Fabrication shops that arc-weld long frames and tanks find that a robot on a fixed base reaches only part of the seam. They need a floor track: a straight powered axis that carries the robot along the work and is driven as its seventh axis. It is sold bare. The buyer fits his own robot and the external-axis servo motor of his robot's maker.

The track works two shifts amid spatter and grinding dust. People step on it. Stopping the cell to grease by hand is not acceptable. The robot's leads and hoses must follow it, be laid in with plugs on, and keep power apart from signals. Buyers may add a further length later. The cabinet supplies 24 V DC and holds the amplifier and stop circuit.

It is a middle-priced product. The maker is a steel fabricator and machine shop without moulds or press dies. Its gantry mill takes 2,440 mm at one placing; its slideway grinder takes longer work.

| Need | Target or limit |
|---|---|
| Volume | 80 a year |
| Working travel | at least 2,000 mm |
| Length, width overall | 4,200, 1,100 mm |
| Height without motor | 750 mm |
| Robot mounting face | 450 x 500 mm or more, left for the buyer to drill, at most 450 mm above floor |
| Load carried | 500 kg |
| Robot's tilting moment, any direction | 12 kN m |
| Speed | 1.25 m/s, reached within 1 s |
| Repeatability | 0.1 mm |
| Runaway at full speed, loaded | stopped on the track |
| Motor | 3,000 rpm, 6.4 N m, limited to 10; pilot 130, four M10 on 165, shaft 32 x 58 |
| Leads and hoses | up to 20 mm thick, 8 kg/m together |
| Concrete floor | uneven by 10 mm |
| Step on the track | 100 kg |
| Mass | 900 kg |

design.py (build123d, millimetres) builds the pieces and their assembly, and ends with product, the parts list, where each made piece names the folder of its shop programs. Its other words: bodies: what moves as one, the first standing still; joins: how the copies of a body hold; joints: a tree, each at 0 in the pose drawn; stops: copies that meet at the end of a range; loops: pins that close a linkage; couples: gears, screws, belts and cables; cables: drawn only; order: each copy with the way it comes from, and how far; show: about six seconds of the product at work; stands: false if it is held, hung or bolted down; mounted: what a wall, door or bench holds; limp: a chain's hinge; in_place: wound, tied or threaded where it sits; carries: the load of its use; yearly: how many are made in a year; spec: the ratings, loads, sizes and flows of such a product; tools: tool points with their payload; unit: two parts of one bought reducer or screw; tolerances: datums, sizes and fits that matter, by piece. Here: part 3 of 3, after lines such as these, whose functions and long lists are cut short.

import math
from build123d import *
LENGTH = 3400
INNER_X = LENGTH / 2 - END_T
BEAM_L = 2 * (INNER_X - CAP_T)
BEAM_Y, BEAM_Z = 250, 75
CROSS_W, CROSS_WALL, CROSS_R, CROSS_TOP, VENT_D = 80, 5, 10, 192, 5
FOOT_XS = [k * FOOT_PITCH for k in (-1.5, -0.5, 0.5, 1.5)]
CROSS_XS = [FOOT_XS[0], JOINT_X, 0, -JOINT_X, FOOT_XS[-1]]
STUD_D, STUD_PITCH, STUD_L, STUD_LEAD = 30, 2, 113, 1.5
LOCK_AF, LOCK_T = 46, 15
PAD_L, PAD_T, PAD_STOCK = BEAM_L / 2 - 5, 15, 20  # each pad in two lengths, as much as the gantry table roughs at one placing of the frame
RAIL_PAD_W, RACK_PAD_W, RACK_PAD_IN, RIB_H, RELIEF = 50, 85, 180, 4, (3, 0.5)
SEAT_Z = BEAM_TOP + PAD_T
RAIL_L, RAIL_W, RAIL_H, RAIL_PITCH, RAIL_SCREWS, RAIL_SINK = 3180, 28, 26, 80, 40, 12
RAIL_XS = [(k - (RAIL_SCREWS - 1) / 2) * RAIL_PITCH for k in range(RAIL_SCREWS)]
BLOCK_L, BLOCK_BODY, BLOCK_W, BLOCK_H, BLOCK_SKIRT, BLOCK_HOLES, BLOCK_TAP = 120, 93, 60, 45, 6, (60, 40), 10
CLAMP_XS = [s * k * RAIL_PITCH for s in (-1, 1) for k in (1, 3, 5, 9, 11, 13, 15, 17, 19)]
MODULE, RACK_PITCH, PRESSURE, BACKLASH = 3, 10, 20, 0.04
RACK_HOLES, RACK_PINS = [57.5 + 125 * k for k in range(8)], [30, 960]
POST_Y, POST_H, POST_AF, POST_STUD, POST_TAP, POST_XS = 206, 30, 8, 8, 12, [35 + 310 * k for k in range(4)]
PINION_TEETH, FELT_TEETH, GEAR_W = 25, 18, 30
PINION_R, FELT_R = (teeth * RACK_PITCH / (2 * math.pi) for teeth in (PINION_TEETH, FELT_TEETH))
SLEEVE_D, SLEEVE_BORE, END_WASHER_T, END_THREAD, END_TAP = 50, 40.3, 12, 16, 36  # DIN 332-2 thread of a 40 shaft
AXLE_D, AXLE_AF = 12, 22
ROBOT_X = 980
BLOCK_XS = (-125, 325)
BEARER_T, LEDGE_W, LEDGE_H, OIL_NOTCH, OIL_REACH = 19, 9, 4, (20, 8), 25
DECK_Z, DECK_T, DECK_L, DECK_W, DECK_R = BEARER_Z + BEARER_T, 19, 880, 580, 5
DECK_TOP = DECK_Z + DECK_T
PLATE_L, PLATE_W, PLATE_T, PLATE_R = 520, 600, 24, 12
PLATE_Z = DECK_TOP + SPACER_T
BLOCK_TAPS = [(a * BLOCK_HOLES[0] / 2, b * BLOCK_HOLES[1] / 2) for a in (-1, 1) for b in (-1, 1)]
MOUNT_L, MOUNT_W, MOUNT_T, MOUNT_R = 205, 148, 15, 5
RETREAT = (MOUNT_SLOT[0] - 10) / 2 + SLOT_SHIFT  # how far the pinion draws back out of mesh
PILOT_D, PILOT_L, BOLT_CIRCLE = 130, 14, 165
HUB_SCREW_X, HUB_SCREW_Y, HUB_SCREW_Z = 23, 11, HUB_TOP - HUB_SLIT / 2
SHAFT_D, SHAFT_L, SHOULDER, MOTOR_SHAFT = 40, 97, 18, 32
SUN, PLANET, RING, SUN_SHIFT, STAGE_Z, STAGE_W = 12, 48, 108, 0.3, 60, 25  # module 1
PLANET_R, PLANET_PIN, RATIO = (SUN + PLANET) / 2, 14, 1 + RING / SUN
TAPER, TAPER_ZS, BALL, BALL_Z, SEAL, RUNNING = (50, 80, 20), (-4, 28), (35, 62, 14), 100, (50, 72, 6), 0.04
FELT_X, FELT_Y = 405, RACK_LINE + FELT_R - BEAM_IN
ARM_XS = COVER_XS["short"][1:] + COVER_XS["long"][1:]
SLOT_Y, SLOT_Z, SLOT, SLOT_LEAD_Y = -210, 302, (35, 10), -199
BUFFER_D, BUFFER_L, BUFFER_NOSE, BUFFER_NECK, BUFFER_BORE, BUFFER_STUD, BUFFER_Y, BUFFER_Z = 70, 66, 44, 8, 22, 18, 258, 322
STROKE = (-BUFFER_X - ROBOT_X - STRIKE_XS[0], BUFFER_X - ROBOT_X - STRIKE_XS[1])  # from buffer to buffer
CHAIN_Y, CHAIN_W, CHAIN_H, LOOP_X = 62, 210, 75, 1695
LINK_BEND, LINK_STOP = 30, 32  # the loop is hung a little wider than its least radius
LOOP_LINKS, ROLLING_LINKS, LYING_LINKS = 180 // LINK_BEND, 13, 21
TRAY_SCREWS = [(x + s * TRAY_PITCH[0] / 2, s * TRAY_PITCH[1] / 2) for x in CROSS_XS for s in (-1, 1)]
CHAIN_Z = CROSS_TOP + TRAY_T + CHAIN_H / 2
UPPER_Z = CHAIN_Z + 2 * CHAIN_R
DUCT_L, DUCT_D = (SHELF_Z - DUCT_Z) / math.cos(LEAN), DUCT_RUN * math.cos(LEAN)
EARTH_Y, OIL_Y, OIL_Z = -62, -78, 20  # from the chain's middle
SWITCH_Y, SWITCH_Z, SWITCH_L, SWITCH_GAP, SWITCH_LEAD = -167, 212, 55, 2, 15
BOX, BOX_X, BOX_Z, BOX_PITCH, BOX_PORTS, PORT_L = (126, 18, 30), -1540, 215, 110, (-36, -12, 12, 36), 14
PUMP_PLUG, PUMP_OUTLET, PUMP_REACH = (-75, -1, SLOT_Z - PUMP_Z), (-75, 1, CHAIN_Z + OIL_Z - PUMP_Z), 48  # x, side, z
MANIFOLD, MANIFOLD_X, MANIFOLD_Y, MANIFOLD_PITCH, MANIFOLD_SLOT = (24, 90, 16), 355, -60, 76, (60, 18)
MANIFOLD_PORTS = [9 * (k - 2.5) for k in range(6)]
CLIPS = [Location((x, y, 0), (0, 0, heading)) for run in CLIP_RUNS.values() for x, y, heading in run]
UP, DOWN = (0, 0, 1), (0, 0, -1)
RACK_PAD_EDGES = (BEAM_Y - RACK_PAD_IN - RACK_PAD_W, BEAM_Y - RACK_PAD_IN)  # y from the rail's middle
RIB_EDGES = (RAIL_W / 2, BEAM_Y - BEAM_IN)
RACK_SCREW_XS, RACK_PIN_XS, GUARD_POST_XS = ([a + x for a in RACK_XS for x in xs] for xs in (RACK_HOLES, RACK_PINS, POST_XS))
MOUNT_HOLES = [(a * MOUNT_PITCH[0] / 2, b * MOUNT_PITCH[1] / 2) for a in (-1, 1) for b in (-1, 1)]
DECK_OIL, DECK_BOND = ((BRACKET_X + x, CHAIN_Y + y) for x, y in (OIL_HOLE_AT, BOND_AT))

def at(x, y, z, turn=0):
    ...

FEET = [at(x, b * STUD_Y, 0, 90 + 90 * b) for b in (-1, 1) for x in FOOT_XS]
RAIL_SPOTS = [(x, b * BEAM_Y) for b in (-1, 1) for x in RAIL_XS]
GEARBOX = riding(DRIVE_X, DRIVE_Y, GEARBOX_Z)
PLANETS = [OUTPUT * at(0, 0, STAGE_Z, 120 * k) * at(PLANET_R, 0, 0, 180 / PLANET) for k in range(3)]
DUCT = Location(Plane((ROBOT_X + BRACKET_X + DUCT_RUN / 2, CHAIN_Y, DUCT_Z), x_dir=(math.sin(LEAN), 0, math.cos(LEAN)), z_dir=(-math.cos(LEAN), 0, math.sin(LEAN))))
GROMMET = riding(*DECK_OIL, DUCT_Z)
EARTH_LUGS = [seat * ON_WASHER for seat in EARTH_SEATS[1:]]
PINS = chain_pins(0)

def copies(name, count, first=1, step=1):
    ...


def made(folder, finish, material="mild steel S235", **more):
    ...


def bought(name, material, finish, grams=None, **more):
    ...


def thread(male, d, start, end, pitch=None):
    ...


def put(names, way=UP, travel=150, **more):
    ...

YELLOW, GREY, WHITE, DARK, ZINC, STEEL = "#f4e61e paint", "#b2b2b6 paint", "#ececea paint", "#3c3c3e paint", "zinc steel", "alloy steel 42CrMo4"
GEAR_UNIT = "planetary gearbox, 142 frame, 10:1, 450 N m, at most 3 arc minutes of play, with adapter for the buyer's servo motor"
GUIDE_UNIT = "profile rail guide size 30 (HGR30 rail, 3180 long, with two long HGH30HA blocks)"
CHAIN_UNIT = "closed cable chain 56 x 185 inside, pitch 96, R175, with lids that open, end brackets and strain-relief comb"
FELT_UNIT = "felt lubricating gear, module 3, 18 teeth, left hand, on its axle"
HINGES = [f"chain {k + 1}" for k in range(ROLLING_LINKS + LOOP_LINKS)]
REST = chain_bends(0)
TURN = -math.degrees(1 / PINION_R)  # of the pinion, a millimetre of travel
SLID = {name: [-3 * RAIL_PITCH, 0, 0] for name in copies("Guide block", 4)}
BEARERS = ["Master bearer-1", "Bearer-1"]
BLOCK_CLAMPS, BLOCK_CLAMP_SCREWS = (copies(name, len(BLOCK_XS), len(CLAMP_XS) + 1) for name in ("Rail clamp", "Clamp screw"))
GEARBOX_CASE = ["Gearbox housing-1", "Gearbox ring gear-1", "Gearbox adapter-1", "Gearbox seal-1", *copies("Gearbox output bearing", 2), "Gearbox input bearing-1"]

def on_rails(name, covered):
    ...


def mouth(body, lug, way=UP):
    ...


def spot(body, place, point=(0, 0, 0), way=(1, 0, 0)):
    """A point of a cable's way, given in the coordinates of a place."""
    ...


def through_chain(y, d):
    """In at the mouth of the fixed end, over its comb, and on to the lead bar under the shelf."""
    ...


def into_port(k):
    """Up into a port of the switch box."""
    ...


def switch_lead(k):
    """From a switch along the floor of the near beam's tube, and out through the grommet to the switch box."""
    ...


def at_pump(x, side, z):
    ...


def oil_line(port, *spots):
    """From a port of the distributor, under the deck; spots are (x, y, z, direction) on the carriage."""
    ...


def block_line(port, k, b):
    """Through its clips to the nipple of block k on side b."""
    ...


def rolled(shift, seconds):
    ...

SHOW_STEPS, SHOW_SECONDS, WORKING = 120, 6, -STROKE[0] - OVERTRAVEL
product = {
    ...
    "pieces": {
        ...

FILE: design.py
        "Master bearer": made("master_bearer", DARK), "Bearer": made("bearer", DARK), "Striker": made("striker", DARK),
        "Deck": made("deck", DARK), "Spacer": made("spacer", "#66686e paint"), "Robot plate": made("robot_plate", YELLOW),
        "Gearbox plate": made("gearbox_plate", ZINC), "Mesh adjuster": made("mesh_adjuster", ZINC),
        "Pinion spacer": made("pinion_spacer", "blackened steel", "steel C45"), "Pinion washer": made("pinion_washer", "blackened steel", "steel C45"),
        "Bracket foot": made("bracket_foot", YELLOW), "Bracket duct": made("bracket_duct", YELLOW), "Bracket shelf": made("bracket_shelf", YELLOW), "Lead bar": made("lead_bar", ZINC),
        "Guide rail": bought(GUIDE_UNIT, "bearing steel 100Cr6", "#77787a steel", 14200),
        "Guide block": bought(GUIDE_UNIT, "bearing steel 100Cr6", "steel", 1160, threads=[thread(False, 8, [x, y, BLOCK_H], [x, y, BLOCK_H - BLOCK_TAP]) for x, y in BLOCK_TAPS]),
        "Rail plug": bought("hole plug C8 for size 30 rails", "acetal (POM)", "dark grey plastic", 0.7),
        "Rack set": bought("matched set of three helical racks, module 3, right hand, 29 x 29 x 1000, induction hardened and ground, grade 6", "steel C45", "steel", 17100),
        "Pinion": bought("helical pinion, module 3, 25 teeth, left hand, bore 40 with keyway, case hardened and ground", "case-hardening steel 16MnCr5", "steel", 1050),
        "Pinion key": bought("parallel key DIN 6885 A 12 x 8 x 36", "steel C45", "steel", 25),
        "Felt gear": bought(FELT_UNIT, "felt", "#8a8478 plastic", 30),
        "Felt axle": bought(FELT_UNIT, STEEL, "steel", 160, threads=[thread(True, 10, [0, 0, 0], [0, 0, 15])]),
        "Gearbox housing": bought(GEAR_UNIT, STEEL, "#58585a paint"),
        "Gearbox ring gear": bought(GEAR_UNIT, STEEL, "#58585a paint"),
        "Gearbox adapter": bought(GEAR_UNIT, "aluminium 6061-T6", "#5e5e60 paint"),
        "Gearbox seal": bought(GEAR_UNIT, "rubber NBR", "black rubber"),
        "Gearbox output bearing": bought(GEAR_UNIT, "bearing steel 100Cr6", "steel", 370),  # taper roller bearings 32010
        "Gearbox input bearing": bought(GEAR_UNIT, "bearing steel 100Cr6", "steel", 150),  # sealed ball bearing 6007
        "Gearbox output shaft": bought(GEAR_UNIT, STEEL, "steel", threads=[thread(False, END_THREAD, [0, 0, -SHAFT_L], [0, 0, END_TAP - SHAFT_L])]),
        "Gearbox planet": bought(GEAR_UNIT, "case-hardening steel 16MnCr5", "steel"),
        "Gearbox input shaft": bought(GEAR_UNIT, "case-hardening steel 16MnCr5", "blackened steel", threads=[thread(False, 6, [HUB_SCREW_X, -1, HUB_SCREW_Z], [HUB_SCREW_X, -18, HUB_SCREW_Z])]),
        "Gearbox clamp screw": bought(GEAR_UNIT, STEEL, "blackened steel", threads=[thread(True, 6, [0, 0, 0], [0, 0, -25])]),
        "Buffer": bought("elastomer profile buffer 70 x 66, stroke 29, 520 J, with M12 screw", "TPE", "#cdbb3c plastic", 200, threads=[thread(True, 12, [0, 0, 0], [0, 0, -BUFFER_STUD])]),
        "Chain link": bought(CHAIN_UNIT, "PA6-GF30", "black plastic", 330),
        "Chain fixed end": bought(CHAIN_UNIT, "PA6-GF30", "black plastic", 420),
        "Chain moving end": bought(CHAIN_UNIT, "PA6-GF30", "black plastic", 380),
        "Proximity switch": bought("inductive proximity switch M12 x 1, 4 mm, PNP, normally closed, 24 V DC 200 mA", "brass C360", "chrome", 30, threads=[thread(True, 12, [0, 0, 0], [0, 0, 8 - SWITCH_L], 1)]),
        "Switch box": bought("distribution box, four M12 ports and a trunk socket, 24 V DC 4 A, IP67", "PBT-GF30", "black plastic", 110),
        "Oil pump": bought("electric oil pump with 0.6 l tank, 24 V DC 20 W", "PC", "#e8e8ec plastic", 1500),
        "Oil distributor": bought("five-way metering oil distributor, inlet for 6 mm tube, outlets for 4 mm", "aluminium 6061-T6", "aluminium", 110),
        "Angled earth lug": bought("ring terminal DIN 46234 6-16, angled 90 degrees", "copper", "zinc steel", 4),
        "Earth lock washer": bought("toothed lock washer DIN 6798 A 6.4", "spring steel", ZINC, 0.4),
        "Guard post": bought("hexagon spacer M5 x 30, male and female", "free-cutting steel 11SMnPb30", ZINC, 12,
                             threads=[thread(True, 5, [0, 0, 0], [0, 0, -POST_STUD]), thread(False, 5, [0, 0, POST_H], [0, 0, POST_H - POST_TAP])]),
        "Lead grommet": bought("slit rubber grommet for a 24 mm hole in a 6 mm wall", "rubber NBR", "black rubber", 5),
        "Tube grommet": bought("rubber grommet for a 12 mm hole in 6 mm plate", "rubber NBR", "black rubber", 2),
        "Slot grommet": bought("ribbed rubber plug for a 35 x 10 slot, pierced for one lead", "rubber NBR", "black rubber", 5),
        "Tube clip": bought("nylon P-clip for 4 mm tube", "PA6", "black plastic", 1),
        "Stud lock nut": bought("thin nut ISO 8675 M30 x 2", "steel C45", "blackened steel", 110, threads=[thread(False, STUD_D, [0, 0, 0], [0, 0, LOCK_T], STUD_PITCH)]),
        **{name: {"bought": size} for size, names in {
            "ISO4762 M4x25": ["Box screw"], "ISO4762 M5x16": ["Clamp screw"], "ISO4762 M5x30": ["Distributor screw"],
            "ISO4762 M6x12": ["Holder screw", "Pump screw", "Cam screw", "Earth screw", "Bonding screw", "Lead bar screw"], "ISO4762 M6x30": ["Arm screw"], "ISO4762 M6x75": ["Chain screw"],
            "ISO4762 M8x20": ["Bracket screw"], "ISO4762 M8x25": ["Rail screw", "Bearer screw"], "ISO4762 M8x30": ["Rack screw"],
            "ISO4762 M8x35": ["Block screw", "Adjuster screw"], "ISO4762 M10x35": ["Mount screw"], "ISO4762 M10x40": ["Gearbox screw"],
            "ISO4762 M12x55": ["Plate screw"], "ISO4762 M12x90": ["Tie screw"], "ISO4762 M12x110": ["Stop screw"], "ISO4762 M16x40": ["Pinion screw with thread lock"],
            "ISO7380 M5x10": ["Tray screw", "Cover screw", "Clip screw", "Guard screw"], "ISO7380 M10x25": ["End screw"], "ISO10642 M8x25": ["Striker screw"],
            "ISO4026 M8x35": ["Push screw"], "ISO4032 M8": ["Push nut"], "ISO4032 M10": ["Gearbox nut"], "ISO4035 M12x1": ["Switch nut"], "ISO7089 M10": ["Mount washer"],
            "CLINCH M6": ["Tray nut"], "ISO2338 8x30": ["Rack dowel", "Bearer dowel"], "ISO2338 10x50": ["Plate dowel"]}.items() for name in names},
    },
    "bodies": {
        "frame": ["Beam-1"],  # with the first 21 links, which are hinged like the rest but never leave the tray
        "carriage": [*copies("Guide block", 4), *BEARERS, *BLOCK_CLAMPS, *BLOCK_CLAMP_SCREWS, "Deck-1", *copies("Bearer dowel", 4), *copies("Bearer screw", 4), *copies("Block screw", 16),
                     *copies("Striker", 4), *copies("Striker screw", 8), *copies("Tube clip", len(CLIPS)), *copies("Clip screw", len(CLIPS)),
                     *copies("Spacer", 2), *copies("Plate dowel", 2), "Robot plate-1", *copies("Plate screw", 8), "Switch cam-1", *copies("Cam screw", 2), "Felt axle-1",
                     "Oil distributor-1", *copies("Distributor screw", 2), "Gearbox plate-1", *copies("Mount washer", 4), *copies("Mount screw", 4), *copies("Gearbox screw", 4),
                     *copies("Gearbox nut", 4), *GEARBOX_CASE, "Mesh adjuster-1", *copies("Adjuster screw", 2), "Push screw-1", "Push nut-1",
                     "Bracket foot-1", "Bracket duct-1", "Bracket shelf-1", "Lead bar-1", *copies("Lead bar screw", 2), *copies("Bracket screw", 4), "Chain moving end-1", *copies("Chain screw", 4, 5),
                     "Earth lock washer-3", "Angled earth lug-2", "Bonding screw-2", "Tube grommet-1"],
        "pinion": ["Gearbox output shaft-1", "Pinion key-1", "Pinion-1", "Pinion spacer-1", "Pinion washer-1", "Pinion screw with thread lock-1"],
        "input": ["Gearbox input shaft-1", "Gearbox clamp screw-1"],
        **{f"planet {k}": [f"Gearbox planet-{k}"] for k in (1, 2, 3)},
        "felt gear": ["Felt gear-1"],
        **{name: [copy] for name, copy in zip(HINGES, copies("Chain link", len(HINGES), LYING_LINKS + 1))},
    },
    "joins": [  # all welds are MAG fillets; those along the pads are stitched
        *[[member, beam, "weld"] for member in copies("Cross member", len(CROSS_XS)) for beam in copies("Beam", 2)],
        *[[copy, f"Beam-{side + 1}", "weld"] for name, count in (("Beam cap", 2), ("Foot plate", len(FOOT_XS)), ("Splice pad", 2))
          for side in (0, 1) for copy in copies(name, count, 1 + side * count)],
        *[[lug, cap, "weld"] for lug, cap in zip(copies("End lug", 4), copies("Beam cap", 4))],
        ["Tail rack pad-1", "Beam-1", "weld"], ["Head rack pad-1", "Beam-1", "weld"], *[[copy, "Beam-2", "weld"] for copy in copies("Rail pad", 2)],
        ["Bracket duct-1", "Bracket foot-1", "weld"], ["Bracket duct-1", "Bracket shelf-1", "weld"],
        *[[copy, f"Guide rail-{1 + k // len(RAIL_XS)}", "press"] for k, copy in enumerate(copies("Rail plug", len(RAIL_SPOTS)))],
        *[[copy, ("Tail rack pad-1", "Head rack pad-1")[k // 3], "press"] for k, copy in enumerate(copies("Rack dowel", 6))],
        *[[copy, BEARERS[k // 2], "press"] for k, copy in enumerate(copies("Bearer dowel", 4))],
        *[[copy, "Deck-1", "press"] for copy in copies("Plate dowel", 2)],
        *[[copy, "End tray-1", "press"] for copy in copies("Tray nut", 4)],  # self-clinching: the sheet flows into a groove under the knurl
        ["Slot grommet-1", "End plate-1", "press"], ["Tube grommet-1", "Bracket foot-1", "snap"], ["Lead grommet-1", "Beam-1", "snap"],
    ],
    "joints": [
        {"name": "travel", "type": "slide", "on": "frame", "moves": "carriage", "at": [ROBOT_X, -BEAM_Y, SEAT_Z + RAIL_H / 2], "axis": [1, 0, 0], "range": list(STROKE)},
        {"name": "pinion", "type": "hinge", "on": "carriage", "moves": "pinion", "at": list(GEARBOX.position), "axis": UP},
        {"name": "motor input", "type": "hinge", "on": "carriage", "moves": "input", "at": list((GEARBOX * at(0, 0, BALL_Z + BALL[2] / 2)).position), "axis": UP},
        *[{"name": f"planet {k + 1}", "type": "hinge", "on": "pinion", "moves": f"planet {k + 1}", "at": list((place * at(0, 0, STAGE_W / 2)).position), "axis": UP} for k, place in enumerate(PLANETS)],
        {"name": "felt gear", "type": "hinge", "on": "carriage", "moves": "felt gear", "at": [ROBOT_X + FELT_X, FELT_Y, SEAT_Z + GEAR_W / 2], "axis": UP},
        *[{"name": name, "type": "hinge", "on": before, "moves": name, "at": [x, CHAIN_Y, z], "axis": [0, -1, 0], "range": [-round(rest), LINK_STOP - round(rest)], "limp": True}
          for name, before, (x, z, heading), rest in zip(HINGES, ["frame"] + HINGES, PINS, REST)],
    ],
    "loops": [{"between": [HINGES[-1], "carriage"], "at": [LOOP_X, CHAIN_Y, UPPER_Z], "axis": [0, 1, 0]}],
    # A loaded runaway at 1.25 m/s, with the motor's rotor and thrust, brings 800 J; a pair of buffers takes 1,040.
    # The far pair meets at the same time. The range ends at first touch; such a crash squeezes the buffers up to 29 more
    "stops": [{"joint": "travel", "at": STROKE[0], "between": ["Striker-1", "Buffer-1"]}, {"joint": "travel", "at": STROKE[1], "between": ["Striker-2", "Buffer-2"]}],
    "couples": [  # power runs from the motor input through gearbox and pinion to the travel: 25 mm a turn
        {"follows": "pinion", "drive": "motor input", "ratio": 1 / RATIO, "between": ["Gearbox output shaft-1", "Gearbox input shaft-1"], "unit": True},
        {"follows": "travel", "drive": "pinion", "ratio": 1 / TURN, "between": ["Rack set-1", "Pinion-1"]},
        {"follows": "felt gear", "drive": "travel", "ratio": -math.degrees(1 / FELT_R), "between": ["Felt gear-1", "Rack set-1"]},
        *[{"follows": f"planet {k}", "drive": "pinion", "ratio": -RING / PLANET, "between": [f"Gearbox planet-{k}", "Gearbox output shaft-1"], "unit": True} for k in (1, 2, 3)],
    ],

    # Supply, all from the robot's cabinet, which fuses each circuit and whose stop circuit cuts the amplifiers; the track has no board and no motor of its own.
    # 380 V three-phase, 20 A peak, 24 V DC, 1 A, for the brake and 5 V, 0.3 A, for the encoder reach the buyer's motor by that motor's own plugged leads.
    # These, the robot's leads, the wire feeder's, the welding cable and the hoses are laid through the opened chain unbroken, and tied to comb and lead bar.
    # It has 107 x 56 for power and 75 x 56 for signals and hoses, and bends leads up to 24 thick. They come with motor, robot and welder, and are not drawn.
    # 24 V DC, 2 A: cabinet > switch box > the home switch (an input, 0.2 A), both overtravel switches (0.2 A each) and the oil pump (an output, 0.9 A).
    # Each overtravel switch holds a relay in the stop circuit: when it opens or its lead breaks, the amplifier is cut and the brake falls.
    # Earth, 16 mm2, one lug to a screw: cabinet > earth screw on the frame, and frame > chain > deck, so that the guide blocks are bridged.
    "cables": [
        {"d": 7, "finish": "#9ab520 plastic", "through": [  # earth, round the foot of the end plate and through the chain to the deck
            mouth("frame", EARTH_LUGS[0]), ["frame", [-INNER_X - 3, -105, BEAM_Z - 7], [-1, 0.6, 0]], ["frame", [-LENGTH / 2 - 20, -70, BEAM_Z + 20], [-0.3, 0.7, 1]],
            ["frame", [-LENGTH / 2 - 30, CHAIN_Y + EARTH_Y, CROSS_TOP - 10], [0, 0.2, 1]], *through_chain(EARTH_Y, 7),
            spot("carriage", DUCT, (DUCT_L / 3, EARTH_Y / 2, 26), (-1, 0.2, 0)), mouth("carriage", EARTH_LUGS[1], DOWN)]},
        *[switch_lead(k) for k in range(3)],
        {"d": 5, "finish": "black rubber", "through": [  # the pump's lead
            at_pump(*PUMP_PLUG), ["frame", [-LENGTH / 2 - 53, SLOT_Y - 10, SLOT_Z], [1, 0, 0]], *[["frame", [x, SLOT_LEAD_Y, SLOT_Z], [1, 0, 0]] for x in (-LENGTH / 2 - 4, 2 - INNER_X)],
            ["frame", [-BEAM_L / 2 - 12, -178, SEAT_Z], [0.2, 0.3, -1]], ["frame", [BOX_X + BOX_PORTS[0] - 30, -180, 150], [1, -0.1, 0]], *into_port(0)]},
        {"d": 6, "finish": "clear", "through": [  # oil from the pump to the distributor
            at_pump(*PUMP_OUTLET), ["frame", [-LENGTH / 2 - 30, CHAIN_Y + OIL_Y - 4, CHAIN_Z + 4], [1, 0.3, -0.3]], *through_chain(OIL_Y, 6),
            spot("carriage", DUCT, (50, OIL_Y + 3, 26), (-1, 0, 0)), *[spot("carriage", GROMMET, (0, 0, z), DOWN) for z in (4, -20)],
            ["carriage", [ROBOT_X + DECK_OIL[0] - 25, DECK_OIL[1], DECK_Z - 17], [-1, 0, 0]], ["carriage", [ROBOT_X + MANIFOLD_X + 25, MANIFOLD_Y + MANIFOLD_PORTS[5], DECK_Z - 17], [-1, 0, 0]],
            ["carriage", [ROBOT_X + MANIFOLD_X, MANIFOLD_Y + MANIFOLD_PORTS[5], DECK_TOP - 10], UP]]},
        block_line(1, 1, -1), block_line(2, 0, -1), block_line(3, 0, 1), block_line(4, 1, 1),
        oil_line(0, (MANIFOLD_X + 25, MANIFOLD_Y + MANIFOLD_PORTS[0] - 5, DECK_Z - 15, (1, -0.4, 0)), (FELT_X, FELT_Y + AXLE_AF / 2 + 8, DECK_Z - 15, (0, -1, 0))),
    ],
    "order": [  # the screws of carriage, chain and buffers, and the felt axle, go in with thread locker
        {"group": "weldment", "steps": [
            put("Beam-1"), put(copies("Cross member", len(CROSS_XS)), (0, 1, 0)), put("Beam-2", (0, 1, 0)),
            put(copies("Beam cap", 2, 1, 2), (-1, 0, 0)), put(copies("Beam cap", 2, 2, 2), (1, 0, 0)), put(copies("Foot plate", 8), DOWN, 40),
            put(["Tail rack pad-1", "Rail pad-1"]), put(["Head rack pad-1", "Rail pad-2"]), put(copies("End lug", 4)),
            put(copies("Splice pad", 2), (0, -1, 0)), put(copies("Splice pad", 2, 3), (0, 1, 0)),
            put(copies("Levelling stud", 8)), put(copies("Stud lock nut", 8), DOWN, 40)]},  # these two follow machining and paint
        put(copies("Floor plate", 8)), put("@weldment"), put(copies("Tie screw", 8)),
        put(["Guide rail-1", *copies("Guide block", 2)]), put(["Guide rail-2", *copies("Guide block", 2, 3)]),
        put(copies("Rail clamp", len(CLAMP_XS)), (0, -1, 0), 40), put(copies("Clamp screw", len(CLAMP_XS)), (0, -1, 0), 40),
        put(on_rails("Rail screw", False)), put(on_rails("Rail screw", True), aside=SLID), put(on_rails("Rail plug", False)), put(on_rails("Rail plug", True), aside=SLID),
        put("Rack set-1", (0, 1, 0), 40), put(copies("Rack screw", 3 * len(RACK_HOLES))), put(copies("Rack dowel", 6)),
        put(copies("Guard post", len(GUARD_POST_XS))), put(copies("Rack guard", 3)), put(copies("Guard screw", len(GUARD_POST_XS))),
        put(copies("Stop block", 4)), put(copies("Stop screw", 8)), put(copies("Buffer", 2, 1, 2), (1, 0, 0), 40), put(copies("Buffer", 2, 2, 2), (-1, 0, 0), 40),
        *[{"group": f"switch {k}", "steps": [put(f"Switch holder-{k}"), put(f"Proximity switch-{k}", (0, 1, 0), 80), put(f"Switch nut-{k}", (0, 1, 0), 40), put(f"Switch nut-{k + 3}", (0, -1, 0), 40)]}
          for k in (1, 2, 3)],
        put(["@switch 1", "@switch 2", "@switch 3", "Switch box-1", "Lead grommet-1"], (0, 1, 0), 60), put([*copies("Holder screw", 6), *copies("Box screw", 2)], (0, 1, 0), 60),
        *[put(layer, (0, 1, 0), 30) for layer in (copies("Earth lock washer", 2), "Angled earth lug-1", ["Earth screw-1", "Bonding screw-1"])],
        {"group": "tray", "steps": [put("End tray-1"), put(copies("Tray nut", 4), DOWN, 20)]},
        put(["@tray", "Middle tray-1", "End tray-2"]), put(copies("Tray screw", len(TRAY_SCREWS))),
        put("Chain fixed end-1"), put(copies("Chain screw", 4)),
        *[{"put": [copy], "in_place": "threaded"} for copy in copies("Chain link", LYING_LINKS + ROLLING_LINKS)],
        {"group": "carriage", "steps": [
            put("Deck-1"), put(BEARERS, DOWN), put(copies("Bearer screw", 4)), put([*copies("Bearer dowel", 4), *copies("Plate dowel", 2)]),
            put(copies("Striker", 2, 1, 2), (-1, 0, 0), 40), put(copies("Striker", 2, 2, 2), (1, 0, 0), 40),
            put([*copies("Striker screw", 2), *copies("Striker screw", 2, 5)], (-1, 0, 0), 40), put([*copies("Striker screw", 2, 3), *copies("Striker screw", 2, 7)], (1, 0, 0), 40),
            put(["Switch cam-1", *copies("Tube clip", len(CLIPS))], DOWN), put([*copies("Cam screw", 2), *copies("Clip screw", len(CLIPS))], DOWN), put(["Felt axle-1", "Felt gear-1"], DOWN)]},
        # The carriage comes down clear of the rack guard, and is pushed across until its shoulder meets the blocks
        {"put": ["@carriage"], "path": [[0, 9, 0], [0, 9, 200]]}, put(BLOCK_CLAMPS, (0, -1, 0), 40), put(BLOCK_CLAMP_SCREWS, (0, -1, 0), 40), put(copies("Block screw", 16)),
        {"group": "drive", "steps": [
            put([*GEARBOX_CASE, "Gearbox output shaft-1", *copies("Gearbox planet", 3), "Gearbox input shaft-1", "Gearbox clamp screw-1"]), put("Gearbox plate-1", DOWN), put(copies("Gearbox screw", 4), DOWN),
            *[{"put": copies("Gearbox nut", 2, first, 2), "path": [[0, 0, 15], [0, way * 60, 15]]} for first, way in ((1, -1), (2, 1))],
            put("Pinion spacer-1", DOWN), put("Pinion key-1", (0, -1, 0), 30), put("Pinion-1", DOWN), put("Pinion washer-1", DOWN), put("Pinion screw with thread lock-1", DOWN)]},
        {"put": ["@drive"], "path": [[0, RETREAT, 0], [0, RETREAT, 200]]}, put(copies("Mount washer", 4)), put(copies("Mount screw", 4)),
        put("Mesh adjuster-1"), put(copies("Adjuster screw", 2)), put("Push screw-1", (0, 1, 0), 60), put("Push nut-1", (0, 1, 0), 30),
        put("Oil distributor-1"), put(copies("Distributor screw", 2)),
        {"group": "bracket", "steps": [put("Bracket foot-1"), put("Bracket duct-1"), put("Bracket shelf-1"), put("Tube grommet-1", DOWN, 20),
            put("Lead bar-1", (-1, 0, 0), 60), put("Lead bar screw-1", (0, -1, 0), 40), put("Lead bar screw-2", (0, 1, 0), 40)]},
        put("@bracket"), put(copies("Bracket screw", 4)), put("Earth lock washer-3"), put("Angled earth lug-2"), put("Bonding screw-2"),
        put("Chain moving end-1"), put(copies("Chain screw", 4, 5)),
        *[{"put": [copy], "in_place": "threaded"} for copy in copies("Chain link", LOOP_LINKS, LYING_LINKS + ROLLING_LINKS + 1)],
        put("End plate-1", (-1, 0, 0), 60), put("End plate-2", DOWN, 40), put(copies("End screw", 4), (-1, 0, 0), 40), put(copies("End screw", 4, 5), (1, 0, 0), 40),
        put("Slot grommet-1", (-1, 0, 0), 20), put("Oil pump-1", (-1, 0, 0), 60), put(copies("Pump screw", 4), (-1, 0, 0)),
        put(copies("Cover arm", len(ARM_XS)), (0, -1, 0)), put(copies("Cover arm", len(ARM_XS), len(ARM_XS) + 1), (0, 1, 0)),
        put(copies("Arm screw", 2 * len(ARM_XS)), (0, -1, 0), 40), put(copies("Arm screw", 2 * len(ARM_XS), 2 * len(ARM_XS) + 1), (0, 1, 0), 40),
        put([*copies("Short cover", 2), *copies("Long cover", 2)]),
        put(copies("Cover screw", 8), (0, -1, 0), 40), put(copies("Cover screw", 8, 13), (0, 1, 0), 40), put([*copies("Cover screw", 4, 9), *copies("Cover screw", 4, 21)]),
        put(copies("Spacer", 2)), put("Robot plate-1"), put(copies("Plate screw", 8)),
    ],
    "show": [rolled(WORKING / 4 * (1 - math.cos(2 * math.pi * (k + 1) / SHOW_STEPS)), SHOW_SECONDS / SHOW_STEPS) for k in range(SHOW_STEPS)],
    "tools": [{"on": "Robot plate-1", "at": [ROBOT_X, 0, PLATE_Z + PLATE_T], "payload_kg": 500}],
    "stands": False, "mounted": copies("Floor plate", len(FEET)),  # sixteen M16 anchors hold it to the floor against the robot's overturning moment
    "carries": [{"on": ["Robot plate-1"], "newtons": 4900}],
    "tolerances": {
        "Gearbox plate": {"general": "ISO 2768-mK", "datums": [[MOUNT_HOLES[0][0], 0, MOUNT_T], [PILOT_D / 2, 0, MOUNT_T / 2]], "features": [{"at": [PILOT_D / 2, 0, MOUNT_T / 2], "size": "H8"}]},
        # The rail's seat and shoulder are the datums of the rack's
        **{pad: {"general": "ISO 2768-mK", "datums": [[0, -RAIL_W / 3, PAD_T], [0, RIB_EDGES[0], PAD_T + RIB_H / 2]],
                 "features": [{"at": [0, RACK_PAD_EDGES[1] - 3, PAD_T], "place": 0.02, "ra": 0.8}, {"at": [0, RIB_EDGES[1], PAD_T + RIB_H / 2], "place": 0.02, "ra": 0.8}]}
           for pad in ("Tail rack pad", "Head rack pad")},
        **{bearer: {"general": "ISO 2768-mK", "datums": [[BLOCK_XS[0], 0, 0], *shoulder], "features": [{"at": [BLOCK_XS[0], 0, BEARER_T], "place": 0.03}]}
           for bearer, shoulder in (("Master bearer", [[BLOCK_XS[0], BLOCK_W / 2, -LEDGE_H / 2]]), ("Bearer", []))},
        "together": [["Master bearer", "Deck"], ["Bearer", "Deck"]],
    },
    "spec": {"size": [3730, 960, 640], "grams": 669000,
             # The buyer's 2 kW servo gives 6.4 N m at the input for long, and is limited to 10; the gearbox's own 450 N m are those of its output
             "work": [{"drive": "motor input", "by": "motor", "out": "travel", "travel": PINION_TEETH * RACK_PITCH / RATIO, "newtons": 870, "rated": 6400}],  # one turn
             "loads": [{"joint": "pinion", "newton_metres": 100}], "mates": [["Gearbox adapter-1", "PCD 165"]]},
}
